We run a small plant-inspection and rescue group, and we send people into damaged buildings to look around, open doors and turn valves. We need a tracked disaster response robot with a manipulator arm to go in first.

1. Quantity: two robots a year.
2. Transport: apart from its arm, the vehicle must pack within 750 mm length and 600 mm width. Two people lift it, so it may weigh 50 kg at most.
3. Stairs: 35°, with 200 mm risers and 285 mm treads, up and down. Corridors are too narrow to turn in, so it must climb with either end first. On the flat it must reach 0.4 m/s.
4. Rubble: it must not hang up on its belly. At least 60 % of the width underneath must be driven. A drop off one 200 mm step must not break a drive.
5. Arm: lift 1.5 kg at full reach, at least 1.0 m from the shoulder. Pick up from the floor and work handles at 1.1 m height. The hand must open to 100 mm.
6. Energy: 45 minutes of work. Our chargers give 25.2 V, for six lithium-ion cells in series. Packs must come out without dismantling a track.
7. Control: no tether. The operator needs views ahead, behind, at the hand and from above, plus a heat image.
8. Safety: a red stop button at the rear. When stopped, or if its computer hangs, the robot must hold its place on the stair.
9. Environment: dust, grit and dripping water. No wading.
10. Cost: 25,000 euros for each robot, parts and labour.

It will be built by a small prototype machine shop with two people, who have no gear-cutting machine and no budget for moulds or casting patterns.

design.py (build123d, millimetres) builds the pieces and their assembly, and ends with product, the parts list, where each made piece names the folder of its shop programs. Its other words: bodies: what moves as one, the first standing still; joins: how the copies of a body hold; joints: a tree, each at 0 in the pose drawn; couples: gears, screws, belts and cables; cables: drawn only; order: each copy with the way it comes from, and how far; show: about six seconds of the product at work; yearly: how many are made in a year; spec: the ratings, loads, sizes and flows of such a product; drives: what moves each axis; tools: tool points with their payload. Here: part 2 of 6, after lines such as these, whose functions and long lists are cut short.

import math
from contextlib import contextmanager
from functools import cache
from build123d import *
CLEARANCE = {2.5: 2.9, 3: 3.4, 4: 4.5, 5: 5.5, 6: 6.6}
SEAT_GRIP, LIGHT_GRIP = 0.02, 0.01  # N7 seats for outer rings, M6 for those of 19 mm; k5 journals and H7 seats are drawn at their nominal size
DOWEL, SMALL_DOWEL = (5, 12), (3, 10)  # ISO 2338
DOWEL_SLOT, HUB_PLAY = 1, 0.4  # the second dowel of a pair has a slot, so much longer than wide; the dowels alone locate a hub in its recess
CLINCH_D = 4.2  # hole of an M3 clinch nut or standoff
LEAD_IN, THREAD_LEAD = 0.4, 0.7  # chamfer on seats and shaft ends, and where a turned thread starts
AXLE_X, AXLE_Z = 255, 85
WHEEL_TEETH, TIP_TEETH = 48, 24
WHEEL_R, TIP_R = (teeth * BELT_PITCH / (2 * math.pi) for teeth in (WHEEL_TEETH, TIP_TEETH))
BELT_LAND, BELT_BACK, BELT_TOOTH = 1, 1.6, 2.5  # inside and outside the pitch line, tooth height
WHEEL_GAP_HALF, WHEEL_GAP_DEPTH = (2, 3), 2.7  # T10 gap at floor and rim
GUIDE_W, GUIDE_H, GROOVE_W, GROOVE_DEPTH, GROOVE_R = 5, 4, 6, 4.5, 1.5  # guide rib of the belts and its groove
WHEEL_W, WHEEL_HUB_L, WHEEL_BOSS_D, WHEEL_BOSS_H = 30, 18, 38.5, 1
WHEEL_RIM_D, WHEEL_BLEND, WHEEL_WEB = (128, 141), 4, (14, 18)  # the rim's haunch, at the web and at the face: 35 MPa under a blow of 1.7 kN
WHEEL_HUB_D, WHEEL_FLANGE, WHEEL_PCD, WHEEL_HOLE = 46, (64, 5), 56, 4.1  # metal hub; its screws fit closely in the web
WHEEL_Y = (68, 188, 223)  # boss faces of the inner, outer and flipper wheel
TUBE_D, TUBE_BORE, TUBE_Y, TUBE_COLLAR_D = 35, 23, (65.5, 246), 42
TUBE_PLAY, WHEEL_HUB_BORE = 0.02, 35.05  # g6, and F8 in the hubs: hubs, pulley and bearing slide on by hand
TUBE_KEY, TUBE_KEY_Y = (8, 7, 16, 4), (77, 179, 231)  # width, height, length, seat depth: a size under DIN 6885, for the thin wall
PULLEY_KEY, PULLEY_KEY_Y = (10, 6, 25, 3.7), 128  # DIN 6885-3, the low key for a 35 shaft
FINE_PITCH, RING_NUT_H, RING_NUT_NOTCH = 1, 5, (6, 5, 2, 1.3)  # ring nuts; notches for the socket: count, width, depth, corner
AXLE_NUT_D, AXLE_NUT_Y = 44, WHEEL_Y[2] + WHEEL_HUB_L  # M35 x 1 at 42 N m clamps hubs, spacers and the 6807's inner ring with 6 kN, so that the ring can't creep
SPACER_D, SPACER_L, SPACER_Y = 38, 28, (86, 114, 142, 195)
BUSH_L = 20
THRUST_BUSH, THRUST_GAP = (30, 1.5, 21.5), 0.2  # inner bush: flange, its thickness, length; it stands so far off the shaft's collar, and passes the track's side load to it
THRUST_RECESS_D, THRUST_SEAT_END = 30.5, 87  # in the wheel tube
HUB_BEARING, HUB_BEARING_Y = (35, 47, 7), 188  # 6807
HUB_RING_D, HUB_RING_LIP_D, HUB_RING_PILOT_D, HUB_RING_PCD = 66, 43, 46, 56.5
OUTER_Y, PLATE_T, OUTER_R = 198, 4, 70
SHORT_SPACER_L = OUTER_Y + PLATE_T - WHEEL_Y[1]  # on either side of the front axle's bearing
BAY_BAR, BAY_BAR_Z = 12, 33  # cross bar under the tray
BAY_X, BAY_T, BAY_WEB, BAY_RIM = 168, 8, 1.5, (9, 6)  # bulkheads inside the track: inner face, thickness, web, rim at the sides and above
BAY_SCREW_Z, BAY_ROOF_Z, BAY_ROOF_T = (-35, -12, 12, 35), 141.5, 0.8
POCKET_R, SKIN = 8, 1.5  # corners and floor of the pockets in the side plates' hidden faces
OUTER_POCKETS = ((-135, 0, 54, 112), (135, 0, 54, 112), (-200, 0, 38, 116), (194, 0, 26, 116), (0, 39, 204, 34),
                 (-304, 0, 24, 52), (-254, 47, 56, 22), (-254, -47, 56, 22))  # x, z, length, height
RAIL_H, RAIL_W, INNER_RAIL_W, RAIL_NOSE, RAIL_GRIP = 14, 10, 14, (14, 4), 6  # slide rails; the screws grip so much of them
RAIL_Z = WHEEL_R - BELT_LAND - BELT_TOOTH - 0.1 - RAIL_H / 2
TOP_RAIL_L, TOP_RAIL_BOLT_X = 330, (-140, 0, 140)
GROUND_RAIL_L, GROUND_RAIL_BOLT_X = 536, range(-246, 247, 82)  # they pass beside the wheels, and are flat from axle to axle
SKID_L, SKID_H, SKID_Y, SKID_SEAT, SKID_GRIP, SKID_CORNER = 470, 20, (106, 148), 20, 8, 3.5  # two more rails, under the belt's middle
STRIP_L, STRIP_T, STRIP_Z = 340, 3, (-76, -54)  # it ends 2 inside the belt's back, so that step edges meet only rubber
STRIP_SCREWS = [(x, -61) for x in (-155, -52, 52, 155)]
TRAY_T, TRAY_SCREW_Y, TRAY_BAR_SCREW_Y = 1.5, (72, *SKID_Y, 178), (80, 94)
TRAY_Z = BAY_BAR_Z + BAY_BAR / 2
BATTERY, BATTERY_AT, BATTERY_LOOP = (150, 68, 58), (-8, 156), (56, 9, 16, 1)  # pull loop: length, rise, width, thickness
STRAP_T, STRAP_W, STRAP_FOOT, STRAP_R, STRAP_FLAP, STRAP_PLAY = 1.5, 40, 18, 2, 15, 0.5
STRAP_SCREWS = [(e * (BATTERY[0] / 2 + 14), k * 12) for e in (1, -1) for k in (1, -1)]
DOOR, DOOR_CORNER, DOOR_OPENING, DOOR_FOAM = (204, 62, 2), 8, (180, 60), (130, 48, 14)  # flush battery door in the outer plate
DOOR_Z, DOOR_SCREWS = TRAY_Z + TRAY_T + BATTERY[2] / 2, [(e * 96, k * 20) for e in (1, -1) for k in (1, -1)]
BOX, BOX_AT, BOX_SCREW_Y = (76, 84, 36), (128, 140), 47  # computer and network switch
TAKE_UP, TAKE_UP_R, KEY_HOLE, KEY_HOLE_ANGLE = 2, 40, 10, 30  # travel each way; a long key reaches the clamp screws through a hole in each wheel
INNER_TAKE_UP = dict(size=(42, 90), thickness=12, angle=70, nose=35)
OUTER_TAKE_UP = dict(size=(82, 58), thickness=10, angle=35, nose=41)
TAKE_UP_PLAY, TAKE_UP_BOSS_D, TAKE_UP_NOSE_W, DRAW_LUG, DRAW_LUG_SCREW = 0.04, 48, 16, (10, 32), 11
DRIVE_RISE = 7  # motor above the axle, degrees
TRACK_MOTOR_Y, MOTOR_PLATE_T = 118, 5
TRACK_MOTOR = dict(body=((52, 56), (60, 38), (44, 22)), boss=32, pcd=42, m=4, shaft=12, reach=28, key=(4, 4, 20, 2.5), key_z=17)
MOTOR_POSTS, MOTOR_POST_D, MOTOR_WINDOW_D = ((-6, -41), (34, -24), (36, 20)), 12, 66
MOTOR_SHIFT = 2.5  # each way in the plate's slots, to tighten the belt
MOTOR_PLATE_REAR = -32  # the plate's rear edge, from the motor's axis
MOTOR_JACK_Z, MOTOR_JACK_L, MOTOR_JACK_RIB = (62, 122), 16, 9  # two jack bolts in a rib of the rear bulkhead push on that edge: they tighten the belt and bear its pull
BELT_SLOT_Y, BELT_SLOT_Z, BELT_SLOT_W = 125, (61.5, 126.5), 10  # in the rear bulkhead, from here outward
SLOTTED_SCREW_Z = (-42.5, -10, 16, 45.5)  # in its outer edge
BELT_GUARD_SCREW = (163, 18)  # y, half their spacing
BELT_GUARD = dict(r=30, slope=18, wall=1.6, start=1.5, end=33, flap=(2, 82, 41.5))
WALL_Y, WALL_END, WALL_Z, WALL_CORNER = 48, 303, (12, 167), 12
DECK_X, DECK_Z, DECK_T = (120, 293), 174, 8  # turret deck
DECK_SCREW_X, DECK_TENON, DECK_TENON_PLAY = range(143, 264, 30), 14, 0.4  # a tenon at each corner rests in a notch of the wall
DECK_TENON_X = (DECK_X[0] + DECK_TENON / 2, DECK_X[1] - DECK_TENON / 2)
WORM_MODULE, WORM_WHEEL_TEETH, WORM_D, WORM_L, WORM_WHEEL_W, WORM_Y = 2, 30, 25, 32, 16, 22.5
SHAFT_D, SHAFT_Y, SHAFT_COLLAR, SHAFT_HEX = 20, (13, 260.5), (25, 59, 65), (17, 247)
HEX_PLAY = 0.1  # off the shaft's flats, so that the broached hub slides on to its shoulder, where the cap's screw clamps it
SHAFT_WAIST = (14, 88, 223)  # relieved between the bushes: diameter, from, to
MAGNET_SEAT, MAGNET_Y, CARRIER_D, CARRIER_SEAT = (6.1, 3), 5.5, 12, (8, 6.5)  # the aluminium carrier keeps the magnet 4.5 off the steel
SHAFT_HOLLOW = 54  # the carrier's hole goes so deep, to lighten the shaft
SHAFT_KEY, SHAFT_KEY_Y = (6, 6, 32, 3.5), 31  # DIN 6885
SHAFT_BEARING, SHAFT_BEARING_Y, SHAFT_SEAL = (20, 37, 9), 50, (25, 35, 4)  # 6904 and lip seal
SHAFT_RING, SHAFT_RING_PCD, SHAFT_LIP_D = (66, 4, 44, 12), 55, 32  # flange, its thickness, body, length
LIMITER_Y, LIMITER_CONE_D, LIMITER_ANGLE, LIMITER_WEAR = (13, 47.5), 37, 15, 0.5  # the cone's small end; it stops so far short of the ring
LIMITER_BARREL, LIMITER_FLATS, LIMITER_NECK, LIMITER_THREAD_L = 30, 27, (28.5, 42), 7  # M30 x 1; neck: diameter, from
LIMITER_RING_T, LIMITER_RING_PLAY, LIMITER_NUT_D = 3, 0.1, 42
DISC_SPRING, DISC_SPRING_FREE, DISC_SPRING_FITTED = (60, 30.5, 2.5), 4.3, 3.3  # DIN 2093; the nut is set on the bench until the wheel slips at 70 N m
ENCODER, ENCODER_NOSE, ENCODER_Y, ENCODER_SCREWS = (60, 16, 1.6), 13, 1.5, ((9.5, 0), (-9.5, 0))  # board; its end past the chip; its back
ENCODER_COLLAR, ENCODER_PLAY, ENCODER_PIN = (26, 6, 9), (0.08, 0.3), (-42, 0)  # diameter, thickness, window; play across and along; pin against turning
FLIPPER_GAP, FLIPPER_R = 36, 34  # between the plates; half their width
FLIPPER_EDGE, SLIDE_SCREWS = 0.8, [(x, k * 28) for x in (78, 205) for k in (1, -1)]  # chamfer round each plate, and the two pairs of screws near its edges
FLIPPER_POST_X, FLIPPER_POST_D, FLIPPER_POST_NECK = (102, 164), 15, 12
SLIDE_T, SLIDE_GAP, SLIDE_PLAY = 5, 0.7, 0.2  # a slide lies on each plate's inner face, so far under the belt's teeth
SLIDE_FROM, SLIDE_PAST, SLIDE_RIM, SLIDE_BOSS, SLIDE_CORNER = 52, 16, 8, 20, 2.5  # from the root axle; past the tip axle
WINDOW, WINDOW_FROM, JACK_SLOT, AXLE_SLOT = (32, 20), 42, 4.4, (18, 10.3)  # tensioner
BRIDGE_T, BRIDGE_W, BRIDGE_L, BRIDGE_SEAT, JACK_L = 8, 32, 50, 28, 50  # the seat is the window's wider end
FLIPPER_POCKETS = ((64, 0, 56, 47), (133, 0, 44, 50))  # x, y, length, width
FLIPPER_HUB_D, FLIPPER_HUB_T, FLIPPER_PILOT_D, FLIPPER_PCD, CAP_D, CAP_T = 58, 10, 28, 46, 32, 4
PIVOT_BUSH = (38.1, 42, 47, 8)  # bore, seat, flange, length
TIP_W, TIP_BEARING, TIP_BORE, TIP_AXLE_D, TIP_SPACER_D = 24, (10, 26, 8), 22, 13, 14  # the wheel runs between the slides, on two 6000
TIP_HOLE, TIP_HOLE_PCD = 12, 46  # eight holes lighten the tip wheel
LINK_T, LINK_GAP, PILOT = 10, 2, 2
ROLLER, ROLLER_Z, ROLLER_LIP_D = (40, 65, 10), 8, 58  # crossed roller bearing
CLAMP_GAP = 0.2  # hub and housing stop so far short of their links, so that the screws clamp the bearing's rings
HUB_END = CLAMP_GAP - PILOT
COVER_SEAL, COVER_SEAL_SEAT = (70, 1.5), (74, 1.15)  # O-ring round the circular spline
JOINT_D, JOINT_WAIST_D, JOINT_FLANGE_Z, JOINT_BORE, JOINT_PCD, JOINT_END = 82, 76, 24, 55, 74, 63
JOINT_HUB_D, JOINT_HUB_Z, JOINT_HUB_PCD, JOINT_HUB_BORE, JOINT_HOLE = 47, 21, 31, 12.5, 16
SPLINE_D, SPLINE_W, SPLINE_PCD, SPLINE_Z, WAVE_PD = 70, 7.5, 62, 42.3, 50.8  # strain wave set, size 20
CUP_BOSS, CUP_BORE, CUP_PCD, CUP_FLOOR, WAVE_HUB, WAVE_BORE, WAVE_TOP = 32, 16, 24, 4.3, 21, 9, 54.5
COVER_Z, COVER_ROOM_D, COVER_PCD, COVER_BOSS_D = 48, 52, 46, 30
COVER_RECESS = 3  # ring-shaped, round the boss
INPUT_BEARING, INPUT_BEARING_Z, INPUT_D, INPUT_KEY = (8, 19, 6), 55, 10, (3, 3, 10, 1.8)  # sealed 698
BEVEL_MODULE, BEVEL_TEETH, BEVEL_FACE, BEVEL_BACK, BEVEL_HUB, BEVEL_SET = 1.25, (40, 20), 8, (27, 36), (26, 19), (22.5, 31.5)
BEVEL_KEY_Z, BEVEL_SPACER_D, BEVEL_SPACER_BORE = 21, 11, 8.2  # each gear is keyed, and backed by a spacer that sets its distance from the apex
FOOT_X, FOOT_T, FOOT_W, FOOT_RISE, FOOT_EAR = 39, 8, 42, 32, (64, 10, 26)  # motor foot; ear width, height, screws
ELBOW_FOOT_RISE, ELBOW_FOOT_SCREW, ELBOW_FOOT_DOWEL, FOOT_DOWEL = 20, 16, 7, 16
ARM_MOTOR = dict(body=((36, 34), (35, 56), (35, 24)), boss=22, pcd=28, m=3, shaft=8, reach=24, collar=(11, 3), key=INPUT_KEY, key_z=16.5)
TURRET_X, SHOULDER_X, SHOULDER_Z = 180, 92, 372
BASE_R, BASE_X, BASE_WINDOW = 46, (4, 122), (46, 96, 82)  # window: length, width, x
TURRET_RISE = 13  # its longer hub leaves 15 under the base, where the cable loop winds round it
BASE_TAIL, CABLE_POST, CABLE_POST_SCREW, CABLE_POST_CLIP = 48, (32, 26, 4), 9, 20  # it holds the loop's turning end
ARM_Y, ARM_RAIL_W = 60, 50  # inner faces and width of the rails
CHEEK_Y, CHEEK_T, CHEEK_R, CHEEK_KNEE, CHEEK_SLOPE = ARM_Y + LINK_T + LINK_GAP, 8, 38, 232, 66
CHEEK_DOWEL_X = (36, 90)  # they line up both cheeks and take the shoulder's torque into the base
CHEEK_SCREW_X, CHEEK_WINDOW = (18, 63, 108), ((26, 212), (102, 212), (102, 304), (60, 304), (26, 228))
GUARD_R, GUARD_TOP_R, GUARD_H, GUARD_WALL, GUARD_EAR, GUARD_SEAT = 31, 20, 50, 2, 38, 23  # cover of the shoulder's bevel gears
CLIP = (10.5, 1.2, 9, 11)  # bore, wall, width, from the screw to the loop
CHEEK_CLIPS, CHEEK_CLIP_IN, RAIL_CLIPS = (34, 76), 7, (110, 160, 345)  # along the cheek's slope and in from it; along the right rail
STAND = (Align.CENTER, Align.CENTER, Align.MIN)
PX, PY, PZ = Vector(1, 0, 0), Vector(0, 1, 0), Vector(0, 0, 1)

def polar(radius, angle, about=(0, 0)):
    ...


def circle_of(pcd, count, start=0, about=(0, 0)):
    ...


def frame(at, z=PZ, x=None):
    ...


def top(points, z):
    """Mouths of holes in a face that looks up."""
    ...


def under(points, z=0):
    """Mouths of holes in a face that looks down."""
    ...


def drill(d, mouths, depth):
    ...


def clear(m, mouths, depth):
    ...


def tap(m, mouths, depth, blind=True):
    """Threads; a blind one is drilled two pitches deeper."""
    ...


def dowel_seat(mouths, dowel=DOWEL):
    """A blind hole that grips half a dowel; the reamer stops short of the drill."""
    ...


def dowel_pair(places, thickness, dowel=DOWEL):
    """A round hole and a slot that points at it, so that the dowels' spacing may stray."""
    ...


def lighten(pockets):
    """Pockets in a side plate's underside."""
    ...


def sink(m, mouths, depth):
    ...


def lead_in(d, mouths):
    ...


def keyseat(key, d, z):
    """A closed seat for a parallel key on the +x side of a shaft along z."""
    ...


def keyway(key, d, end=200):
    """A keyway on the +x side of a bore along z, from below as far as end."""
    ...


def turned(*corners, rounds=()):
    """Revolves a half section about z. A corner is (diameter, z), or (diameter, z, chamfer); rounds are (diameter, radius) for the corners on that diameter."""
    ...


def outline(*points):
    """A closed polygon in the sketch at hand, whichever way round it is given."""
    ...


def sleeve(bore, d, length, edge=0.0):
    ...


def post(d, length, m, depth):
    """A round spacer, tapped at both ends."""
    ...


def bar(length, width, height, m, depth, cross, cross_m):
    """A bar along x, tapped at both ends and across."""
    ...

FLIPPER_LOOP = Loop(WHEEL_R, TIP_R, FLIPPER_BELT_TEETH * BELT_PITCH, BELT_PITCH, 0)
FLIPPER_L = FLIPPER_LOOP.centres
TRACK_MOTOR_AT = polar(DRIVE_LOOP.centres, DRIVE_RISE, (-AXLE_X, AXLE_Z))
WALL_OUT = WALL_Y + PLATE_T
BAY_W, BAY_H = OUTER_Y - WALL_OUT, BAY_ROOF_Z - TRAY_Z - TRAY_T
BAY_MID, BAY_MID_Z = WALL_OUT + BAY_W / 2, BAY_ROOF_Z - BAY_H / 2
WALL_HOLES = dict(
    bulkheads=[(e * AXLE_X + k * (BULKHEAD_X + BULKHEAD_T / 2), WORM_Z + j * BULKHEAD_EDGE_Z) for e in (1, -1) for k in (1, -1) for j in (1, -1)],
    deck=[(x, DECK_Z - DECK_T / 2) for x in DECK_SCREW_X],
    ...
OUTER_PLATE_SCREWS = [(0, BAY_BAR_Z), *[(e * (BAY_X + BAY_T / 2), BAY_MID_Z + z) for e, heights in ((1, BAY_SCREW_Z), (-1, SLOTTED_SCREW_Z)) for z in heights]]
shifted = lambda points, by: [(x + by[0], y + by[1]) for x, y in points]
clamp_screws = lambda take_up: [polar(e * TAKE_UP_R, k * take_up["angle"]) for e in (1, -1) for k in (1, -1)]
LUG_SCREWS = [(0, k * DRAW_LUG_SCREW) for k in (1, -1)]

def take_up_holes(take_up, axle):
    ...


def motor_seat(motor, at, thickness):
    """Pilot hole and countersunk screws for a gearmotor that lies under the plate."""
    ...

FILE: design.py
def make_flipper_shaft():
    (collar, collar_from, collar_to), (flats, hex_from) = SHAFT_COLLAR, SHAFT_HEX
    running, (waist, waist_from, waist_to) = SHAFT_D - 0.04, SHAFT_WAIST
    with BuildPart() as shaft:
        turned((0, SHAFT_Y[0]), (SHAFT_D, SHAFT_Y[0], LEAD_IN), (SHAFT_D, collar_from), (collar, collar_from, LEAD_IN), (collar, collar_to, LEAD_IN),
               (running, collar_to), (running, waist_from), (waist, waist_from + 8), (waist, waist_to - 8), (running, waist_to), (running, SHAFT_Y[1]), (0, SHAFT_Y[1]))
        with BuildSketch(Plane.XY.offset(hex_from)):
            Circle(SHAFT_D)
            RegularPolygon((flats - HEX_PLAY) / 2, 6, major_radius=False, mode=Mode.SUBTRACT)
        extrude(amount=SHAFT_Y[1] - hex_from, mode=Mode.SUBTRACT)
        keyseat(SHAFT_KEY, SHAFT_D, SHAFT_KEY_Y)
        tap(6, top([(0, 0)], SHAFT_Y[1]), 14)
        drill(CARRIER_SEAT[0], under([(0, 0)], SHAFT_Y[0]), SHAFT_HOLLOW)
    return shaft.part


def make_magnet_carrier():
    spigot, end = CARRIER_SEAT[0] - 0.05, SHAFT_Y[0] + CARRIER_SEAT[1] - 0.5
    with BuildPart() as carrier:
        turned((0, MAGNET_Y), (CARRIER_D, MAGNET_Y, LEAD_IN), (CARRIER_D, SHAFT_Y[0]), (spigot, SHAFT_Y[0]), (spigot, end, LEAD_IN), (0, end))
        drill(MAGNET_SEAT[0], under([(0, 0)], MAGNET_Y), MAGNET_SEAT[1])
    return carrier.part


def make_encoder_collar():
    """It rides on the magnet's carrier, so the chip stays on the shaft's axis wherever the take-up sets it; z from the board."""
    d, thick, window = ENCODER_COLLAR
    bore, lip = CARRIER_D + ENCODER_PLAY[0], MAGNET_Y - ENCODER_PLAY[1] - ENCODER_Y - ENCODER[2]
    with BuildPart() as collar:
        turned((window, 0), (d, 0), (d, thick, LEAD_IN), (bore, thick, LEAD_IN), (bore, lip), (window, lip))
        tap(2.5, top(ENCODER_SCREWS, thick), thick, blind=False)
    return collar.part


LIMITER_FACE, LIMITER_SET = WORM_Y + WORM_WHEEL_W / 2, [frame((-LIMITER_NECK[0] / 2, 0, LIMITER_NECK[1] + 2.3), -PX)]


def cone_d(y):
    return LIMITER_CONE_D + 2 * (LIMITER_FACE - y) * math.tan(math.radians(LIMITER_ANGLE))


def make_limiter_hub():
    (start, end), (neck, neck_from), shoulder = LIMITER_Y, LIMITER_NECK, LIMITER_FACE - LIMITER_WEAR
    with BuildPart() as hub:
        turned((SHAFT_D, start), (cone_d(start + 1), start), (cone_d(start + 1), start + 1), (cone_d(shoulder), shoulder), (LIMITER_BARREL, shoulder),
               (LIMITER_BARREL, neck_from - THREAD_LEAD), (neck, neck_from), (neck, end), (SHAFT_D, end, LEAD_IN))
        with Locations(*[(0, s * (LIMITER_FLATS + LIMITER_BARREL) / 2, shoulder) for s in (1, -1)]):
            Box(LIMITER_BARREL, LIMITER_BARREL, end, align=STAND, mode=Mode.SUBTRACT)
        keyway(SHAFT_KEY, SHAFT_D)
        tap(4, LIMITER_SET, neck / 2, blind=False)
    return hub.part


def make_limiter_flange():
    """The pressure ring: its flats keep it turning with the hub, so that a slipping wheel can't work the nut loose."""
    d, play = DISC_SPRING[0], LIMITER_RING_PLAY
    with BuildPart() as ring:
        turned((0, 0), (d, 0, LIMITER_RING_T / 2), (d, LIMITER_RING_T), (0, LIMITER_RING_T))
        with BuildSketch():
            Circle((LIMITER_BARREL + 2 * play) / 2)
            Rectangle(LIMITER_FLATS + play, d, mode=Mode.INTERSECT)
        extrude(amount=LIMITER_RING_T, mode=Mode.SUBTRACT)
    return ring.part


def make_limiter_nut():
    return ring_nut(LIMITER_BARREL, LIMITER_NUT_D)


def make_shaft_bearing_ring():
    flange, thick, body, length = SHAFT_RING
    seat, seal = SHAFT_BEARING_Y + SHAFT_BEARING[2] - WALL_OUT, length - SHAFT_SEAL[2]
    with BuildPart() as ring:
        turned((SHAFT_BEARING[1], 0, LEAD_IN), (flange, 0, LEAD_IN), (flange, thick, LEAD_IN), (body, thick), (body, length, LEAD_IN), (SHAFT_SEAL[1], length, LEAD_IN),
               (SHAFT_SEAL[1], seal), (SHAFT_LIP_D, seal), (SHAFT_LIP_D, seat), (SHAFT_BEARING[1], seat))
        clear(4, top(circle_of(SHAFT_RING_PCD, 4, 45), thick), thick)
    return ring.part


def make_hub_bearing_ring():
    face, seat = OUTER_Y - HUB_BEARING_Y, HUB_BEARING[1] - SEAT_GRIP
    with BuildPart() as ring:
        turned((seat, 0, LEAD_IN), (HUB_RING_D, 0, LEAD_IN), (HUB_RING_D, face, LEAD_IN), (HUB_RING_PILOT_D - 0.04, face), (HUB_RING_PILOT_D - 0.04, face + 3, 0.3),
               (HUB_RING_LIP_D, face + 3), (HUB_RING_LIP_D, HUB_BEARING[2]), (seat, HUB_BEARING[2]))
        tap(4, top(circle_of(HUB_RING_PCD, 4, 45), face), face, blind=False)
    return ring.part


def take_up_block(take_up):
    """A bearing housing with slots for its clamp screws; the draw bolt goes into its nose, on +x."""
    with BuildSketch() as plan:
        RectangleRounded(*take_up["size"], 7)
        Circle(TAKE_UP_BOSS_D / 2)
        Rectangle(take_up["nose"], TAKE_UP_NOSE_W, align=(Align.MIN, Align.CENTER))
        with Locations(*clamp_screws(take_up)):
            SlotCenterToCenter(2 * TAKE_UP, CLEARANCE[5], mode=Mode.SUBTRACT)
    extrude(plan.sketch, amount=take_up["thickness"])
    tap(5, [frame((take_up["nose"], 0, DRAW_LUG[0] / 2), PX)], 10)


def make_inner_take_up():
    thickness = INNER_TAKE_UP["thickness"]
    with BuildPart() as block:
        take_up_block(INNER_TAKE_UP)
        drill(SHAFT_LIP_D, under([(0, 0)]), thickness)
        drill(SHAFT_BEARING[1] - SEAT_GRIP, under([(0, 0)]), SHAFT_BEARING_Y + SHAFT_BEARING[2] - WALL_OUT)
        drill(SHAFT_SEAL[1], top([(0, 0)], thickness), SHAFT_SEAL[2])
        lead_in(SHAFT_BEARING[1] - SEAT_GRIP, under([(0, 0)]))
        lead_in(SHAFT_SEAL[1], top([(0, 0)], thickness))
    return block.part


def make_outer_take_up():
    with BuildPart() as block:
        take_up_block(OUTER_TAKE_UP)
        drill(HUB_RING_LIP_D, under([(0, 0)]), OUTER_TAKE_UP["thickness"])
        drill(HUB_BEARING[1] - SEAT_GRIP, under([(0, 0)]), HUB_BEARING[2])
        lead_in(HUB_BEARING[1] - SEAT_GRIP, under([(0, 0)]))
    return block.part


def make_draw_lug():
    width, length = DRAW_LUG
    with BuildPart() as lug:
        Box(width, length, width, align=STAND)
        clear(4, top(LUG_SCREWS, width), width)
        clear(5, [frame((width / 2, 0, width / 2), PX)], width)
    return lug.part


THRUST_Y = SHAFT_COLLAR[2] + THRUST_GAP


def make_wheel_tube():
    d, floor = TUBE_D - TUBE_PLAY, THRUST_Y + THRUST_BUSH[1]
    with BuildPart() as tube:
        turned((TUBE_BORE, floor, LEAD_IN), (THRUST_RECESS_D, floor), (THRUST_RECESS_D, TUBE_Y[0], LEAD_IN),
               (TUBE_COLLAR_D, TUBE_Y[0], LEAD_IN), (TUBE_COLLAR_D, WHEEL_Y[0], LEAD_IN), (d, WHEEL_Y[0]),
               (d, TUBE_Y[1], THREAD_LEAD), (TUBE_BORE, TUBE_Y[1], LEAD_IN), (TUBE_BORE, TUBE_Y[1] - BUSH_L - 1),
               (TUBE_BORE - 1, TUBE_Y[1] - BUSH_L - 1), (TUBE_BORE - 1, THRUST_SEAT_END), (TUBE_BORE, THRUST_SEAT_END))
        for y in TUBE_KEY_Y:
            keyseat(TUBE_KEY, TUBE_D, y)
        keyseat(PULLEY_KEY, TUBE_D, PULLEY_KEY_Y)
    return tube.part


def ring_nut(thread, d):
    count, width, depth, corner = RING_NUT_NOTCH
    with BuildPart() as nut:
        turned((thread, 0), (d, 0, LEAD_IN), (d, RING_NUT_H, LEAD_IN), (thread, RING_NUT_H))
        with BuildSketch() as notches:
            with PolarLocations(d / 2, count):
                RectangleRounded(2 * depth, width, corner)
        extrude(notches.sketch, amount=RING_NUT_H, mode=Mode.SUBTRACT)
    return nut.part


def make_axle_nut():
    return ring_nut(TUBE_D, AXLE_NUT_D)


def make_wheel_spacer():
    return sleeve(TUBE_D + 0.1, SPACER_D, SPACER_L, 0.3)


def make_short_spacer():
    return sleeve(TUBE_D + 0.1, SPACER_D, SHORT_SPACER_L, 0.3)


def groove_d(pitch_r):
    return 2 * (pitch_r - BELT_LAND - GROOVE_DEPTH)


def rim(pitch_r, start, width):
    """Corners of a wheel's rim with its guide groove, from the lower face to the upper."""
    d, floor, low, high = 2 * (pitch_r - BELT_LAND), groove_d(pitch_r), start + (width - GROOVE_W) / 2, start + (width + GROOVE_W) / 2
    return (d, start), (d, low), (floor, low), (floor, high), (d, high), (d, start + width)


def tooth_gaps(pitch_r, teeth):
    r, (floor, mouth) = pitch_r - BELT_LAND, WHEEL_GAP_HALF
    lean = (mouth - floor) / WHEEL_GAP_DEPTH
    with BuildSketch() as gaps:
        with PolarLocations(0, teeth):
            add(outline((r - WHEEL_GAP_DEPTH, -floor), (r + 1, -mouth - lean), (r + 1, mouth + lean), (r - WHEEL_GAP_DEPTH, floor)))
    extrude(gaps.sketch, amount=WHEEL_W + 2, mode=Mode.SUBTRACT)


WHEEL_BOLTS = circle_of(WHEEL_PCD, 6)


def make_wheel_hub():
    """The key bears on metal, and six screws spread the torque into the wheel's web: 17 MPa in the acetal at 45 N m."""
    (flange, thick), seat, pilot = WHEEL_FLANGE, WHEEL_WEB[0], WHEEL_HUB_D - 0.04
    with BuildPart() as hub:
        turned((WHEEL_HUB_BORE, 0, LEAD_IN), (WHEEL_BOSS_D, 0), (WHEEL_BOSS_D, WHEEL_BOSS_H), (WHEEL_HUB_D, WHEEL_BOSS_H, LEAD_IN), (WHEEL_HUB_D, seat - thick), (flange, seat - thick, LEAD_IN),
               (flange, seat, LEAD_IN), (pilot, seat), (pilot, WHEEL_HUB_L, LEAD_IN), (WHEEL_HUB_BORE, WHEEL_HUB_L, LEAD_IN))
        keyway(TUBE_KEY, TUBE_D)
        tap(4, top(WHEEL_BOLTS, seat), thick, blind=False)
    return hub.part


def make_track_wheel():
    (root, edge), low, high = WHEEL_RIM_D, WHEEL_BOSS_H, WHEEL_BOSS_H + WHEEL_W
    with BuildPart() as wheel:
        turned((WHEEL_HUB_D, WHEEL_WEB[0], LEAD_IN), (root, WHEEL_WEB[0]), (edge, low), *rim(WHEEL_R, low, WHEEL_W), (edge, high), (root, WHEEL_WEB[1]), (WHEEL_HUB_D, WHEEL_WEB[1]),
               rounds=[(root, WHEEL_BLEND), (groove_d(WHEEL_R), GROOVE_R)])
        tooth_gaps(WHEEL_R, WHEEL_TEETH)
        drill(WHEEL_HOLE, top(circle_of(WHEEL_PCD, 6, KEY_HOLE_ANGLE), WHEEL_WEB[1]), WHEEL_W)
        drill(KEY_HOLE, top([(TAKE_UP_R, 0)], WHEEL_WEB[1]), WHEEL_W)
    return wheel.part


def make_tip_wheel():
    seat, width = TIP_BEARING[1] - 2 * SEAT_GRIP, TIP_BEARING[2]
    with BuildPart() as wheel:
        turned((seat, 0, LEAD_IN), *rim(TIP_R, 0, TIP_W), (seat, TIP_W, LEAD_IN), (seat, TIP_W - width), (TIP_BORE, TIP_W - width), (TIP_BORE, width), (seat, width),
               rounds=[(groove_d(TIP_R), GROOVE_R)])
        tooth_gaps(TIP_R, TIP_TEETH)
        drill(TIP_HOLE, top(circle_of(TIP_HOLE_PCD, 8, 22.5), TIP_W), TIP_W)
    return wheel.part


# ================================================================ track units
def make_outer_plate():
    """The right one: x forward, y up, the outer face on top."""
    door, rear, front = (0, DOOR_Z - AXLE_Z), (-AXLE_X, 0), (AXLE_X, 0)
    with BuildPart() as plate:
        with BuildSketch():
            SlotCenterToCenter(2 * AXLE_X, 2 * OUTER_R)
            with Locations(door):
                RectangleRounded(*DOOR_OPENING, 3, mode=Mode.SUBTRACT)
            with Locations(front):
                SlotCenterToCenter(2 * TAKE_UP, HUB_RING_LIP_D, mode=Mode.SUBTRACT)
        extrude(amount=PLATE_T)
        with BuildSketch(Plane.XY.offset(PLATE_T)):
            with Locations(door):
                RectangleRounded(*DOOR[:2], DOOR_CORNER)
        extrude(amount=-DOOR[2], mode=Mode.SUBTRACT)
        drill(CLINCH_D, top(shifted(DOOR_SCREWS, door), PLATE_T), PLATE_T)
        lighten(OUTER_POCKETS)
        take_up_holes(OUTER_TAKE_UP, front)
        drill(KEY_HOLE - 2 * TAKE_UP + 0.5, top(shifted(clamp_screws(INNER_TAKE_UP), front), PLATE_T), PLATE_T)
        drill(HUB_RING_PILOT_D, top([rear], PLATE_T), PLATE_T)
        sink(4, top(circle_of(HUB_RING_PCD, 4, 45, rear) + shifted(OUTER_PLATE_SCREWS, (0, -AXLE_Z)), PLATE_T), PLATE_T)
        tap(4, top(shifted(WALL_HOLES["rails"], (0, -AXLE_Z)), PLATE_T), PLATE_T, blind=False)
        tap(3, top(STRIP_SCREWS, PLATE_T), PLATE_T, blind=False)
    return plate.part


def make_left_outer_plate():
    with BuildPart() as plate:
        add(mirror(make_outer_plate(), Plane.YZ, mode=Mode.PRIVATE))
    return plate.part


def make_battery_door():
    with BuildPart() as door:
        with BuildSketch():
            RectangleRounded(DOOR[0] - 0.8, DOOR[1] - 0.8, DOOR_CORNER - 0.4)
        extrude(amount=DOOR[2])
        clear(3, top(DOOR_SCREWS, DOOR[2]), DOOR[2])
    return door.part


def make_guide_strip():
    with BuildPart() as strip:
        with BuildSketch():
            with Locations((0, sum(STRIP_Z) / 2)):
                RectangleRounded(STRIP_L, STRIP_Z[1] - STRIP_Z[0], 6)
        extrude(amount=STRIP_T)
        clear(3, top(STRIP_SCREWS, STRIP_T), STRIP_T)
        clear(4, top([(x, -RAIL_Z) for x in GROUND_RAIL_BOLT_X[1:-1]], STRIP_T), STRIP_T)  # room for the tips of the rail's screws
    return strip.part


def slide_rail(length, width, bolts):
    """The belt's teeth slide on the +y edge."""
    half, (nose, drop), mouths = length / 2, RAIL_NOSE, top([(x, 0) for x in bolts], width)
    with BuildPart() as rail:
        with BuildSketch():
            add(outline((-half, -RAIL_H / 2), (half, -RAIL_H / 2), (half, RAIL_H / 2 - drop), (half - nose, RAIL_H / 2), (nose - half, RAIL_H / 2), (-half, RAIL_H / 2 - drop)))
        extrude(amount=width)
        clear(4, mouths, width)
        drill(8, mouths, width - RAIL_GRIP)
    return rail.part


def make_slide_rail():
    return slide_rail(TOP_RAIL_L, RAIL_W, TOP_RAIL_BOLT_X)


def make_inner_ground_rail():
    return slide_rail(GROUND_RAIL_L, INNER_RAIL_W, GROUND_RAIL_BOLT_X)


def make_outer_ground_rail():
    return slide_rail(GROUND_RAIL_L, RAIL_W, GROUND_RAIL_BOLT_X)


SKID_SOLE = AXLE_Z - RAIL_Z - RAIL_H / 2
SKID_SCREWS = [frame((x, z - SKID_GRIP, RAIL_W / 2), -PY) for x, z in ((-BAY_X - BAY_T / 2, TRAY_Z), (0, BAY_BAR_Z - BAY_BAR / 2), (BAY_X + BAY_T / 2, TRAY_Z))]


def make_skid():
    """It bears on both bulkheads and on the bay bar, and keeps the belt off them; y is the height over the floor."""
    (nose, drop), seat, back, notch = RAIL_NOSE, BAY_X + BAY_T / 2, SKID_SOLE + SKID_H, BAY_BAR_Z - BAY_BAR / 2
    half = [(SKID_L / 2 - nose, SKID_SOLE), (SKID_L / 2, SKID_SOLE + drop), (SKID_L / 2, SKID_SOLE + 2 * drop), (seat + SKID_SEAT / 2, TRAY_Z), (seat - SKID_SEAT / 2, TRAY_Z),
            (seat - SKID_SEAT / 2, back), (SKID_SEAT / 2, back), (SKID_SEAT / 2, notch)]
    with BuildPart() as skid:
        with BuildSketch() as side:
            add(outline(*half, *[(-x, y) for x, y in half[::-1]]))
            fillet([v for v in side.vertices() for corner in half[5::2] if math.dist((abs(v.X), v.Y), corner) < 0.01], SKID_CORNER)
        extrude(amount=RAIL_W)
        clear(3, SKID_SCREWS, SKID_GRIP)
        with Locations(*SKID_SCREWS):
            Cylinder(3, SKID_H, align=STAND, mode=Mode.SUBTRACT)
    return skid.part


def make_bay_bar():
    return bar(BAY_W, BAY_BAR, BAY_BAR, 4, 12, [y - BAY_MID for y in TRAY_BAR_SCREW_Y + SKID_Y], 3)


BAY_POCKET_Z = (BAY_MID_Z - BAY_H / 2 + BAY_RIM[1], BAY_ROOF_Z - BAY_RIM[1])


def bay_bulkhead(spans, outer_screws):
    """It carries the outer plate and shuts an end of the bay. x outward, y up; the pockets lie over spans of the robot's y and z."""
    Box(BAY_W, BAY_H, BAY_T, align=STAND)
    with BuildSketch(Plane.XY.offset(BAY_WEB)) as pockets:
        for start, end, low, high in spans:
            with Locations(((start + end) / 2 - BAY_MID, (low + high) / 2 - BAY_MID_Z)):
                RectangleRounded(end - start, high - low, POCKET_R)
    extrude(pockets.sketch, amount=BAY_T, mode=Mode.SUBTRACT)
    tap(4, [frame((s * BAY_W / 2, z, BAY_T / 2), PX * s) for s, heights in ((-1, BAY_SCREW_Z), (1, outer_screws)) for z in heights], BAY_RIM[0])
    tap(3, [frame((y - BAY_MID, k * BAY_H / 2, BAY_T / 2), PY * k) for y in TRAY_SCREW_Y for k in (1, -1)], BAY_ROOF_Z - BELT_SLOT_Z[1] - BELT_SLOT_W / 2)


def make_front_bay_bulkhead():
    with BuildPart() as plate:
        bay_bulkhead([(WALL_OUT + BAY_RIM[0], OUTER_Y - BAY_RIM[0], *BAY_POCKET_Z)], BAY_SCREW_Z)
    return plate.part


BELT_GUARD_HOLES = [(BELT_GUARD_SCREW[0], sum(BELT_SLOT_Z) / 2 + k * BELT_GUARD_SCREW[1]) for k in (1, -1)]
MOTOR_JACKS = [(TRACK_MOTOR_Y + MOTOR_PLATE_T / 2, z) for z in MOTOR_JACK_Z]

def make_rear_bay_bulkhead():
    """Both runs of the endless drive belt slide into its slots from the outer edge."""
    rib, tongue = BELT_GUARD_SCREW[0], [z + k * (BELT_SLOT_W / 2 + BAY_RIM[1]) for z, k in zip(BELT_SLOT_Z, (1, -1))]
    with BuildPart() as plate:
        bay_bulkhead([(WALL_OUT + BAY_RIM[0], BELT_SLOT_Y - MOTOR_JACK_RIB, *BAY_POCKET_Z), (BELT_SLOT_Y, rib - 4, *tongue), (rib + 4, OUTER_Y - BAY_RIM[0], *tongue)], SLOTTED_SCREW_Z)
        with BuildSketch():
            with Locations(*[(OUTER_Y - BAY_MID, z - BAY_MID_Z) for z in BELT_SLOT_Z]):
                RectangleRounded(2 * (OUTER_Y - BELT_SLOT_Y), BELT_SLOT_W, 3)
        extrude(amount=BAY_T, mode=Mode.SUBTRACT)
        tap(3, top(shifted(BELT_GUARD_HOLES, (-BAY_MID, -BAY_MID_Z)), BAY_T), BAY_T, blind=False)
        tap(4, top(shifted(MOTOR_JACKS, (-BAY_MID, -BAY_MID_Z)), BAY_T), BAY_T, blind=False)
    return plate.part


def make_right_belt_guard():
    """A cap over the motor's pulley whose flap shuts the belt's slots; x forward and y up from the motor's axis, z from its plate."""
    r, slope, wall, start, end, flap = BELT_GUARD.values()
    mouth, middle = -BAY_X - TRACK_MOTOR_AT[0], sum(BELT_SLOT_Z) / 2 - TRACK_MOTOR_AT[1]
    with BuildPart() as guard:
        for grow, mode in ((wall, Mode.ADD), (0, Mode.SUBTRACT)):
            x, y = polar(r + grow, slope - 90)
            with BuildSketch(Plane.XY.offset(start)):
                with BuildLine():
                    CenterArc((0, 0), r + grow, slope - 90, 180 - slope)
                    Polyline((0, r + grow), (mouth, r + grow), (mouth, y - (x - mouth) * math.tan(math.radians(slope))), (x, y))
                make_face()
            extrude(amount=end + grow - start, mode=mode)
        with Locations((mouth, middle, end)):
            Box(*flap, align=(Align.MIN, Align.CENTER, Align.MIN))
        clear(3, [frame((mouth + flap[0], z - TRACK_MOTOR_AT[1], y - TRACK_MOTOR_Y - MOTOR_PLATE_T), PX) for y, z in BELT_GUARD_HOLES], flap[0])
    return guard.part


def make_left_belt_guard():
    with BuildPart() as guard:
        add(mirror(make_right_belt_guard(), Plane.XZ, mode=Mode.PRIVATE))
    return guard.part


BAY_SHEET = (2 * (BAY_X + BAY_T), BAY_W - 0.4)
BAY_SHEET_SCREWS = [(e * (BAY_X + BAY_T / 2), y - BAY_MID) for e in (1, -1) for y in TRAY_SCREW_Y]
TRAY_SCREWS = [(0, y) for y in TRAY_BAR_SCREW_Y]
BOX_SCREWS = [(e * (BOX[0] / 2 - 8), k * BOX_SCREW_Y) for e in (1, -1) for k in (1, -1)]
TRAY_NUTS = shifted(STRAP_SCREWS, BATTERY_AT) + shifted(BOX_SCREWS, BOX_AT)


def make_tray():
    """The bay's floor; y as on the left side, and the right one is laid the other way up."""
    with BuildPart() as tray:
        with BuildSketch():
            with Locations((0, BAY_MID)):
                RectangleRounded(*BAY_SHEET, 2)
        extrude(amount=TRAY_T)
        clear(3, top(TRAY_SCREWS + shifted(BAY_SHEET_SCREWS, (0, BAY_MID)), TRAY_T), TRAY_T)
        drill(CLINCH_D, top(TRAY_NUTS, TRAY_T), TRAY_T)
    return tray.part


def make_bay_roof():
    """It keeps what falls from the belt's top run off the pack and the drivers."""
    with BuildPart() as roof:
        with BuildSketch():
            RectangleRounded(*BAY_SHEET, 2)
        extrude(amount=BAY_ROOF_T)
        clear(3, top(BAY_SHEET_SCREWS, BAY_ROOF_T), BAY_ROOF_T)
    return roof.part


STRAP_HALF, STRAP_SIDE, STRAP_H = BATTERY[0] / 2 + STRAP_PLAY, BATTERY[1] / 2, BATTERY[2] + STRAP_PLAY  # inside of the legs, the flap and the roof


def make_battery_strap():
    """The pack slides in from +y, against the flap."""
    inner, outer, foot, roof = STRAP_HALF, STRAP_HALF + STRAP_T, STRAP_HALF + STRAP_T + STRAP_FOOT, STRAP_H
    with BuildPart() as strap:
        with BuildSketch(Plane.XZ) as hat:
            half = [(inner, roof), (inner, 0), (foot, 0), (foot, STRAP_T), (outer, STRAP_T), (outer, roof + STRAP_T)]
            add(outline(*half, *[(-x, z) for x, z in half[::-1]]))
            corners = lambda *spots: [v for v in hat.vertices() if any(abs(abs(v.X) - x) + abs(v.Y - z) < 0.01 for x, z in spots)]
            fillet(corners((inner, roof), (outer, STRAP_T)), STRAP_R)
            fillet(corners((inner, 0), (outer, roof + STRAP_T)), STRAP_R + STRAP_T)
        extrude(amount=STRAP_W / 2, both=True)
        with BuildSketch(Plane.YZ):
            for grow, mode in ((STRAP_T, Mode.ADD), (0, Mode.SUBTRACT)):
                with Locations((0, roof + grow)):
                    RectangleRounded(2 * (STRAP_SIDE + grow), roof, STRAP_R + grow, align=(Align.CENTER, Align.MAX), mode=mode)
            Rectangle(4 * STRAP_SIDE, 2 * (roof - STRAP_FLAP), mode=Mode.SUBTRACT)
            Rectangle(2 * STRAP_SIDE, 4 * roof, align=(Align.MIN, Align.CENTER), mode=Mode.SUBTRACT)
        extrude(amount=STRAP_W / 2, both=True)
        clear(3, top(STRAP_SCREWS, STRAP_T), STRAP_T)
    return strap.part


def make_track_motor_plate():
    with BuildPart() as plate:
        with BuildSketch() as plan:
            add(outline((MOTOR_PLATE_REAR, -44), (-16, -50), (3, -50), (45, -30), (45, 32), (MOTOR_PLATE_REAR, 32)))
            fillet(plan.vertices(), 5)
            with Locations(*MOTOR_POSTS):
                SlotCenterToCenter(2 * MOTOR_SHIFT, CLEARANCE[5], rotation=DRIVE_RISE, mode=Mode.SUBTRACT)
        extrude(amount=MOTOR_PLATE_T)
        drill(TRACK_MOTOR["boss"] + 0.1, top([(0, 0)], MOTOR_PLATE_T), MOTOR_PLATE_T)
        clear(4, top(circle_of(TRACK_MOTOR["pcd"], 4, 45), MOTOR_PLATE_T), MOTOR_PLATE_T)
    return plate.part


def make_motor_post():
    return post(MOTOR_POST_D, TRACK_MOTOR_Y - WALL_OUT, 5, 12)


# ================================================================ flippers
def flipper_plate(bore):
    with BuildSketch() as plan:
        with Locations((FLIPPER_L / 2, 0)):
            SlotCenterToCenter(FLIPPER_L, 2 * FLIPPER_R - 2)
        with Locations((FLIPPER_L, 0)):
            SlotOverall(*AXLE_SLOT, mode=Mode.SUBTRACT)
        with Locations((FLIPPER_L - WINDOW_FROM / 2 - 1, 0)):
            Rectangle(WINDOW_FROM, JACK_SLOT, mode=Mode.SUBTRACT)
        with Locations((FLIPPER_L - WINDOW_FROM - WINDOW[0] / 2, 0)):
            Rectangle(*WINDOW, mode=Mode.SUBTRACT)
        with Locations((FLIPPER_L - WINDOW_FROM - BRIDGE_T, 0)):  # its two shoulders face the tip and take the jack bolts' thrust
            Rectangle(BRIDGE_T + 0.4, BRIDGE_SEAT, align=(Align.MIN, Align.CENTER), mode=Mode.SUBTRACT)
    plate = extrude(plan.sketch, amount=PLATE_T)
    chamfer(plate.faces().sort_by(Axis.Z)[-1].outer_wire().edges(), FLIPPER_EDGE)
    lighten(FLIPPER_POCKETS)
    sink(3, top(SLIDE_SCREWS, PLATE_T), PLATE_T)
    drill(bore, top([(0, 0)], PLATE_T), PLATE_T)
    sink(5, top([(x, 0) for x in FLIPPER_POST_X], PLATE_T), PLATE_T)


def make_outer_flipper_plate():
    with BuildPart() as plate:
        flipper_plate(FLIPPER_PILOT_D)
        sink(5, top(circle_of(FLIPPER_PCD, 6, 30), PLATE_T), PLATE_T)
    return plate.part


def make_inner_flipper_plate():
    with BuildPart() as plate:
        flipper_plate(PIVOT_BUSH[1])
    return plate.part


def make_flipper_hub():
    pilot = FLIPPER_PILOT_D - 0.04
    with BuildPart() as hub:
        turned((0, 0), (FLIPPER_HUB_D, 0, LEAD_IN), (FLIPPER_HUB_D, FLIPPER_HUB_T, LEAD_IN), (pilot, FLIPPER_HUB_T), (pilot, FLIPPER_HUB_T + PLATE_T, LEAD_IN), (0, FLIPPER_HUB_T + PLATE_T))
        with BuildSketch():
            RegularPolygon(SHAFT_HEX[0] / 2, 6, major_radius=False)
        extrude(amount=FLIPPER_HUB_T + PLATE_T, mode=Mode.SUBTRACT)
        tap(5, top(circle_of(FLIPPER_PCD, 6, 30), FLIPPER_HUB_T), FLIPPER_HUB_T, blind=False)
    return hub.part


def make_shaft_cap():
    with BuildPart() as cap:
        turned((0, 0), (CAP_D, 0), (CAP_D, CAP_T, 2), (0, CAP_T))
        sink(6, top([(0, 0)], CAP_T), CAP_T)
    return cap.part


SLIDES_APART = FLIPPER_GAP - 2 * SLIDE_T


def make_flipper_post():
    """Its shoulders keep the two slides against their plates."""
    d, neck, high = FLIPPER_POST_D, FLIPPER_POST_NECK, SLIDE_T + SLIDES_APART
    with BuildPart() as part:
        turned((0, 0), (neck, 0, LEAD_IN), (neck, SLIDE_T), (d, SLIDE_T), (d, high), (neck, high), (neck, FLIPPER_GAP, LEAD_IN), (0, FLIPPER_GAP))
        tap(5, top([(0, 0)], FLIPPER_GAP) + under([(0, 0)]), 11)
    return part.part


def make_flipper_slide():
    """It backs both runs of the belt, stands proud of the plate's edges, and passes a stair's load to the posts, the bridge and the tip axle."""
    edge, horn, bridge = -BELT_LAND - BELT_TOOTH - SLIDE_GAP, WHEEL_R + 2, FLIPPER_L - WINDOW_FROM - BRIDGE_T / 2
    with BuildPart() as slide:
        with BuildSketch(mode=Mode.PRIVATE) as windows:
            add(FLIPPER_LOOP.face(edge - SLIDE_RIM))
            Circle(horn + SLIDE_RIM, mode=Mode.SUBTRACT)
            Rectangle(2 * FLIPPER_POST_X[0], SLIDE_BOSS, mode=Mode.SUBTRACT)
            with Locations(*[(x, 0) for x in FLIPPER_POST_X]):
                Circle(SLIDE_BOSS / 2, mode=Mode.SUBTRACT)
            with Locations(*[(x, 0) for x in (*FLIPPER_POST_X, bridge)]):
                Rectangle(SLIDE_RIM, 2 * WHEEL_R, mode=Mode.SUBTRACT)
            with Locations((FLIPPER_L - SLIDE_PAST, 0)):
                Rectangle(2 * TIP_R, 2 * WHEEL_R, align=(Align.MIN, Align.CENTER), mode=Mode.SUBTRACT)
            for x, y in SLIDE_SCREWS[2:]:
                with Locations((x, 1.5 * y)):
                    Rectangle(SLIDE_RIM, abs(y) + SLIDE_RIM, mode=Mode.SUBTRACT)
            fillet(windows.vertices(), SLIDE_CORNER)
            with Locations((bridge, 0)):
                Rectangle(2 * SLIDE_RIM, BRIDGE_SEAT)
        with BuildSketch() as plan:
            add(FLIPPER_LOOP.face(edge))
            with Locations((SLIDE_FROM, 0)):
                Rectangle(FLIPPER_L + SLIDE_PAST - SLIDE_FROM, 2 * WHEEL_R, align=(Align.MIN, Align.CENTER), mode=Mode.INTERSECT)
            Circle(horn, mode=Mode.SUBTRACT)
            fillet(plan.vertices().group_by(Axis.X)[0] + plan.vertices().group_by(Axis.X)[-1], SLIDE_CORNER)
            add(windows.sketch, mode=Mode.SUBTRACT)
            with Locations((FLIPPER_L, 0)):
                SlotCenterToCenter(AXLE_SLOT[0] - TIP_BEARING[0], TIP_SPACER_D + SLIDE_PLAY, mode=Mode.SUBTRACT)
                Rectangle(SLIDE_PAST + 1, SLIDE_T, align=(Align.MAX, Align.CENTER), mode=Mode.SUBTRACT)  # the jack bolt passes here on its way in
        extrude(plan.sketch, amount=SLIDE_T)
        drill(FLIPPER_POST_NECK + SLIDE_PLAY, top([(x, 0) for x in FLIPPER_POST_X], SLIDE_T), SLIDE_T)
        tap(3, top(SLIDE_SCREWS, SLIDE_T), SLIDE_T, blind=False)
    return slide.part


JACK_Y = (FLIPPER_GAP + PLATE_T) / 2


def make_tension_bridge():
    """Its tenons take the jack bolts, and bear toward the root on the shoulders in the plates' windows."""
    with BuildPart() as bridge:
        with BuildSketch():
            Rectangle(SLIDES_APART - 0.2, BRIDGE_W)
            Rectangle(BRIDGE_L, BRIDGE_SEAT - 0.3)
        extrude(amount=BRIDGE_T)
        tap(4, top([(s * JACK_Y, 0) for s in (1, -1)], BRIDGE_T), BRIDGE_T, blind=False)
    return bridge.part


def make_tip_axle():
    d, _, width = TIP_BEARING
    half, collar = FLIPPER_GAP / 2 + PLATE_T - 0.3, TIP_W / 2 - width
    with BuildPart() as axle:
        turned((0, -half), (d, -half, LEAD_IN), (d, -collar), (TIP_AXLE_D, -collar), (TIP_AXLE_D, collar), (d, collar), (d, half, LEAD_IN), (0, half))
        tap(5, top([(0, 0)], half) + under([(0, 0)], -half), 11)
    return axle.part


# ================================================================ joint cartridge
def hub_holes(angle=0):
    """Six screws, and two dowels that take the torque, on one circle."""
    places = circle_of(JOINT_HUB_PCD, 8, angle)
    return places[1:4] + places[5:], places[::4]


JOINT_BOLTS, (HUB_BOLTS, HUB_DOWELS) = circle_of(JOINT_PCD, 8, 22.5), hub_holes()
CUP_BOLTS, SPLINE_BOLTS, COVER_BOLTS = circle_of(CUP_PCD, 8, 22.5), circle_of(SPLINE_PCD, 12), circle_of(COVER_PCD, 4, 45)
HOUSING_Z, ROLLER_TOP = LINK_GAP + LINK_T, ROLLER_Z + ROLLER[2]
BEVEL_APEX = DECK_T + FOOT_RISE  # from the hub's face, at turret and shoulder
ELBOW_APEX = LINK_T + 2 * ARM_Y - ELBOW_FOOT_RISE


def make_joint_housing():
    foot, lip, (seal_d, seal_h) = HOUSING_Z + CLAMP_GAP, COVER_Z - CLAMP_GAP, COVER_SEAL_SEAT
    with BuildPart() as housing:
        turned((ROLLER[1], foot, LEAD_IN), (JOINT_D, foot, LEAD_IN), (JOINT_D, JOINT_FLANGE_Z, 1), (JOINT_WAIST_D, JOINT_FLANGE_Z), (JOINT_WAIST_D, lip, 0.2), (seal_d, lip), (seal_d, COVER_Z - seal_h),
               (SPLINE_D, COVER_Z - seal_h, 0.3), (SPLINE_D, SPLINE_Z), (JOINT_BORE, SPLINE_Z), (JOINT_BORE, ROLLER_TOP), (ROLLER[1], ROLLER_TOP))
        tap(4, under(JOINT_BOLTS, foot), 8)
        tap(3, top(SPLINE_BOLTS, SPLINE_Z), 10)
    return housing.part


def joint_hub(rise):
    end = HUB_END - rise
    seat = end + INPUT_BEARING[2]
    with BuildPart() as hub:
        turned((INPUT_BEARING[1], end, LEAD_IN), (ROLLER[0], end, LEAD_IN), (ROLLER[0], ROLLER_TOP), (JOINT_HUB_D, ROLLER_TOP), (JOINT_HUB_D, JOINT_HUB_Z, LEAD_IN),
               (CUP_BORE - 0.02, JOINT_HUB_Z), (CUP_BORE - 0.02, JOINT_HUB_Z + 3, 0.3), (JOINT_HUB_BORE, JOINT_HUB_Z + 3), (JOINT_HUB_BORE, seat), (INPUT_BEARING[1], seat))
        tap(4, under(HUB_BOLTS, end), 10)
        dowel_seat(under(HUB_DOWELS, end))
        tap(5, top(CUP_BOLTS, JOINT_HUB_Z), 9)
    return hub.part


def make_joint_hub():
    return joint_hub(0)


def make_turret_hub():
    return joint_hub(TURRET_RISE)


def make_joint_spacer():
    return sleeve(ROLLER[0] + 0.1, JOINT_HUB_D, ROLLER_Z, 0.3)


def make_turret_spacer():
    return sleeve(ROLLER[0] + 0.1, JOINT_HUB_D, ROLLER_Z + TURRET_RISE, 0.3)


def joint_cover():
    floor, spline_top, seat = INPUT_BEARING_Z + INPUT_BEARING[2], SPLINE_Z + SPLINE_W, INPUT_BEARING[1] - LIGHT_GRIP
    turned((SPLINE_D, COVER_Z, 0.3), (JOINT_WAIST_D, COVER_Z, LEAD_IN), (JOINT_WAIST_D, JOINT_END, 1.5), (COVER_BOSS_D - 0.04, JOINT_END), (COVER_BOSS_D - 0.04, JOINT_END + PILOT, LEAD_IN),
           (0, JOINT_END + PILOT), (0, floor + 1), (14, floor + 1), (14, floor), (seat, floor), (seat, INPUT_BEARING_Z, LEAD_IN),
           (COVER_ROOM_D, INPUT_BEARING_Z), (COVER_ROOM_D, spline_top), (SPLINE_D, spline_top))
    clear(3, top(SPLINE_BOLTS, JOINT_END), JOINT_END - spline_top)
    drill(6, top(SPLINE_BOLTS, JOINT_END), 3.5)


def make_joint_cover():
    """It shuts the greased gear room of turret and elbow."""
    with BuildPart() as cover:
        joint_cover()
        with BuildSketch(Plane.XY.offset(JOINT_END)):
            Circle(COVER_ROOM_D / 2)
            Circle((COVER_BOSS_D - 0.04) / 2, mode=Mode.SUBTRACT)
        extrude(amount=-COVER_RECESS, mode=Mode.SUBTRACT)
    return cover.part


def make_shoulder_cover():
    """The drum's screws, set in thread lock, fill its four holes."""
    with BuildPart() as cover:
        joint_cover()
        tap(4, top(COVER_BOLTS, JOINT_END), JOINT_END - INPUT_BEARING_Z, blind=False)
    return cover.part


def input_shaft(end, apex, rise=0):
    d, _, width = INPUT_BEARING
    tail, collar = -end - rise, HUB_END - rise + width
    with BuildPart() as shaft:
        turned((0, tail), (d, tail, LEAD_IN), (d, collar), (INPUT_D, collar), (INPUT_D, SPLINE_Z), (WAVE_BORE, SPLINE_Z), (WAVE_BORE, INPUT_BEARING_Z),
               (d, INPUT_BEARING_Z), (d, INPUT_BEARING_Z + width, LEAD_IN), (0, INPUT_BEARING_Z + width))
        keyseat(INPUT_KEY, WAVE_BORE, (SPLINE_Z + WAVE_TOP) / 2)
        keyseat(INPUT_KEY, d, BEVEL_KEY_Z - apex - rise)
    return shaft.part


INPUT_END, ELBOW_INPUT_END = BEVEL_APEX - 11, LINK_T + 2 * ARM_Y + INPUT_BEARING[2] - 0.5


def make_input_shaft():
    return input_shaft(INPUT_END, BEVEL_APEX)


def make_turret_input_shaft():
    return input_shaft(INPUT_END, BEVEL_APEX, TURRET_RISE)


def make_elbow_input_shaft():
    return input_shaft(ELBOW_INPUT_END, ELBOW_APEX)


def bevel_spacer(apex):
    """From the bevel wheel's back to the input bearing's inner ring."""
    return sleeve(BEVEL_SPACER_BORE, BEVEL_SPACER_D, apex - BEVEL_BACK[0] + HUB_END)


def make_bevel_spacer():
    return bevel_spacer(BEVEL_APEX)


def make_elbow_bevel_spacer():
    return bevel_spacer(ELBOW_APEX)


def housing_seat(at=(0, 0)):
    """In a link plate, top face toward the housing: the outer ring's pilot and the housing's screws."""
    drill(ROLLER_LIP_D, top([at], LINK_T), LINK_T)
    drill(ROLLER[1], top([at], LINK_T), HOUSING_Z - ROLLER_Z)
    sink(4, under(shifted(JOINT_BOLTS, at)), LINK_T)


def hub_seat(at, thickness, flipped=False, angle=0):
    """In a plate that a hub is bolted to, on its top face unless flipped: the hub's recess, screws and dowels."""
    bolts, dowels = (shifted(points, at) for points in hub_holes(angle))
    near, far = (under([at]), top(bolts, thickness)) if flipped else (top([at], thickness), under(bolts))
    dowel_pair(dowels, thickness)
    drill(JOINT_HOLE, near, thickness)
    drill(ROLLER[0] + HUB_PLAY, near, PILOT)
    sink(4, far, thickness)


FOOT_DOWELS, ELBOW_FOOT_DOWELS = ([frame((s * x, -rise, FOOT_T / 2), -PY) for s in (1, -1)] for x, rise in ((FOOT_DOWEL, FOOT_RISE), (ELBOW_FOOT_DOWEL, ELBOW_FOOT_RISE)))


def make_motor_foot():
    """The motor's axis is the origin, and the foot stands on its milled -y edge, on two dowels."""
    with BuildPart() as foot:
        with BuildSketch():
            Circle(FOOT_W / 2)
            Rectangle(FOOT_W, FOOT_RISE, align=(Align.CENTER, Align.MAX))
            with Locations((0, FOOT_EAR[1] / 2 - FOOT_RISE)):
                Rectangle(*FOOT_EAR[:2])
        extrude(amount=FOOT_T)
        motor_seat(ARM_MOTOR, (0, 0), FOOT_T)
        clear(4, [frame((s * FOOT_EAR[2], FOOT_EAR[1] - FOOT_RISE, FOOT_T / 2), PY) for s in (1, -1)], FOOT_EAR[1])
        dowel_seat(FOOT_DOWELS, SMALL_DOWEL)
    return foot.part


def make_elbow_motor_foot():
    with BuildPart() as foot:
        with BuildSketch():
            Circle(FOOT_W / 2 - 1)
            Rectangle(FOOT_W - 2, ELBOW_FOOT_RISE, align=(Align.CENTER, Align.MAX))
        extrude(amount=FOOT_T)
        motor_seat(ARM_MOTOR, (0, 0), FOOT_T)
        tap(3, [frame((s * ELBOW_FOOT_SCREW, -ELBOW_FOOT_RISE, FOOT_T / 2), -PY) for s in (1, -1)], 8)
        dowel_seat(ELBOW_FOOT_DOWELS, SMALL_DOWEL)
    return foot.part


# ================================================================ turret
FOOT_SCREW_X = FOOT_X + FOOT_T / 2


def make_turret_deck():
    """The origin is on the turret's axis."""
    with BuildPart() as deck:
        with BuildSketch():
            with Locations((sum(DECK_X) / 2 - TURRET_X, 0)):
                Rectangle(DECK_X[1] - DECK_X[0], 2 * WALL_Y)
            with Locations(*[(x - TURRET_X, 0) for x in DECK_TENON_X]):
                Rectangle(DECK_TENON, 2 * WALL_OUT)
        extrude(amount=DECK_T)
        hub_seat((0, 0), DECK_T)
        tap(4, top([(-FOOT_SCREW_X, s * FOOT_EAR[2]) for s in (1, -1)], DECK_T), DECK_T, blind=False)
        dowel_pair([(-FOOT_SCREW_X, s * FOOT_DOWEL) for s in (1, -1)], DECK_T, SMALL_DOWEL)
        tap(4, [frame((x - TURRET_X, s * WALL_Y, DECK_T / 2), PY * s) for x in DECK_SCREW_X for s in (1, -1)], 11.5)
        with Locations((70, 0)):
            Box(64, 64, DECK_T - 2, align=STAND, mode=Mode.SUBTRACT)  # lightening pocket
        fillet([e for e in deck.edges().filter_by(Axis.Z) if abs(abs(e.center().Y) - 32) < 0.01 and e.center().X > 30], 8)
    return deck.part


BASE_DOWELS = {s: [frame((x, s * CHEEK_Y, LINK_T / 2), PY * s) for x in CHEEK_DOWEL_X] for s in (1, -1)}
CABLE_POST_HOLES = [(s * CABLE_POST_SCREW, LINK_T / 2) for s in (1, -1)]


def make_turret_base():
    with BuildPart() as base:
        with BuildSketch():
            Circle(BASE_R)
            Rectangle(BASE_TAIL, CABLE_POST[0], align=(Align.MAX, Align.CENTER))
            add(outline((BASE_X[0], -CHEEK_Y), (BASE_X[1], -CHEEK_Y), (BASE_X[1], CHEEK_Y), (BASE_X[0], CHEEK_Y), polar(BASE_R, 135), polar(BASE_R, -135)))
            with Locations((BASE_WINDOW[2], 0)):
                RectangleRounded(*BASE_WINDOW[:2], 10, mode=Mode.SUBTRACT)
        extrude(amount=LINK_T)
        housing_seat()
        tap(5, [frame((x, s * CHEEK_Y, LINK_T / 2), PY * s) for x in CHEEK_SCREW_X for s in (1, -1)], 12)
        dowel_seat(BASE_DOWELS[1] + BASE_DOWELS[-1])
        tap(3, [frame((-BASE_TAIL, y, z), -PX) for y, z in CABLE_POST_HOLES], 7)
    return base.part


def make_cable_post():
    """It stands on the base's rear edge, y up."""
    width, height, thick = CABLE_POST
    with BuildPart() as plate:
        with BuildSketch():
            RectangleRounded(width, height, 3, align=(Align.CENTER, Align.MIN))
        extrude(amount=thick)
        clear(3, top(CABLE_POST_HOLES, thick), thick)
        tap(3, top([(-CLIP[3], CABLE_POST_CLIP)], thick), thick, blind=False)
    return plate.part


SHOULDER = (SHOULDER_X, SHOULDER_Z)
KNEE = (BASE_X[0], CHEEK_KNEE)
CHEEK_TOP = polar((SHOULDER_Z - CHEEK_KNEE) / math.sin(math.radians(CHEEK_SLOPE)) - 34, CHEEK_SLOPE, KNEE)
CLIP_SCREWS = [polar(CHEEK_CLIP_IN, CHEEK_SLOPE - 90, polar(s, CHEEK_SLOPE, KNEE)) for s in CHEEK_CLIPS]
GUARD_SCREWS = [polar(GUARD_EAR - 4, a) for a in (20, 160)]
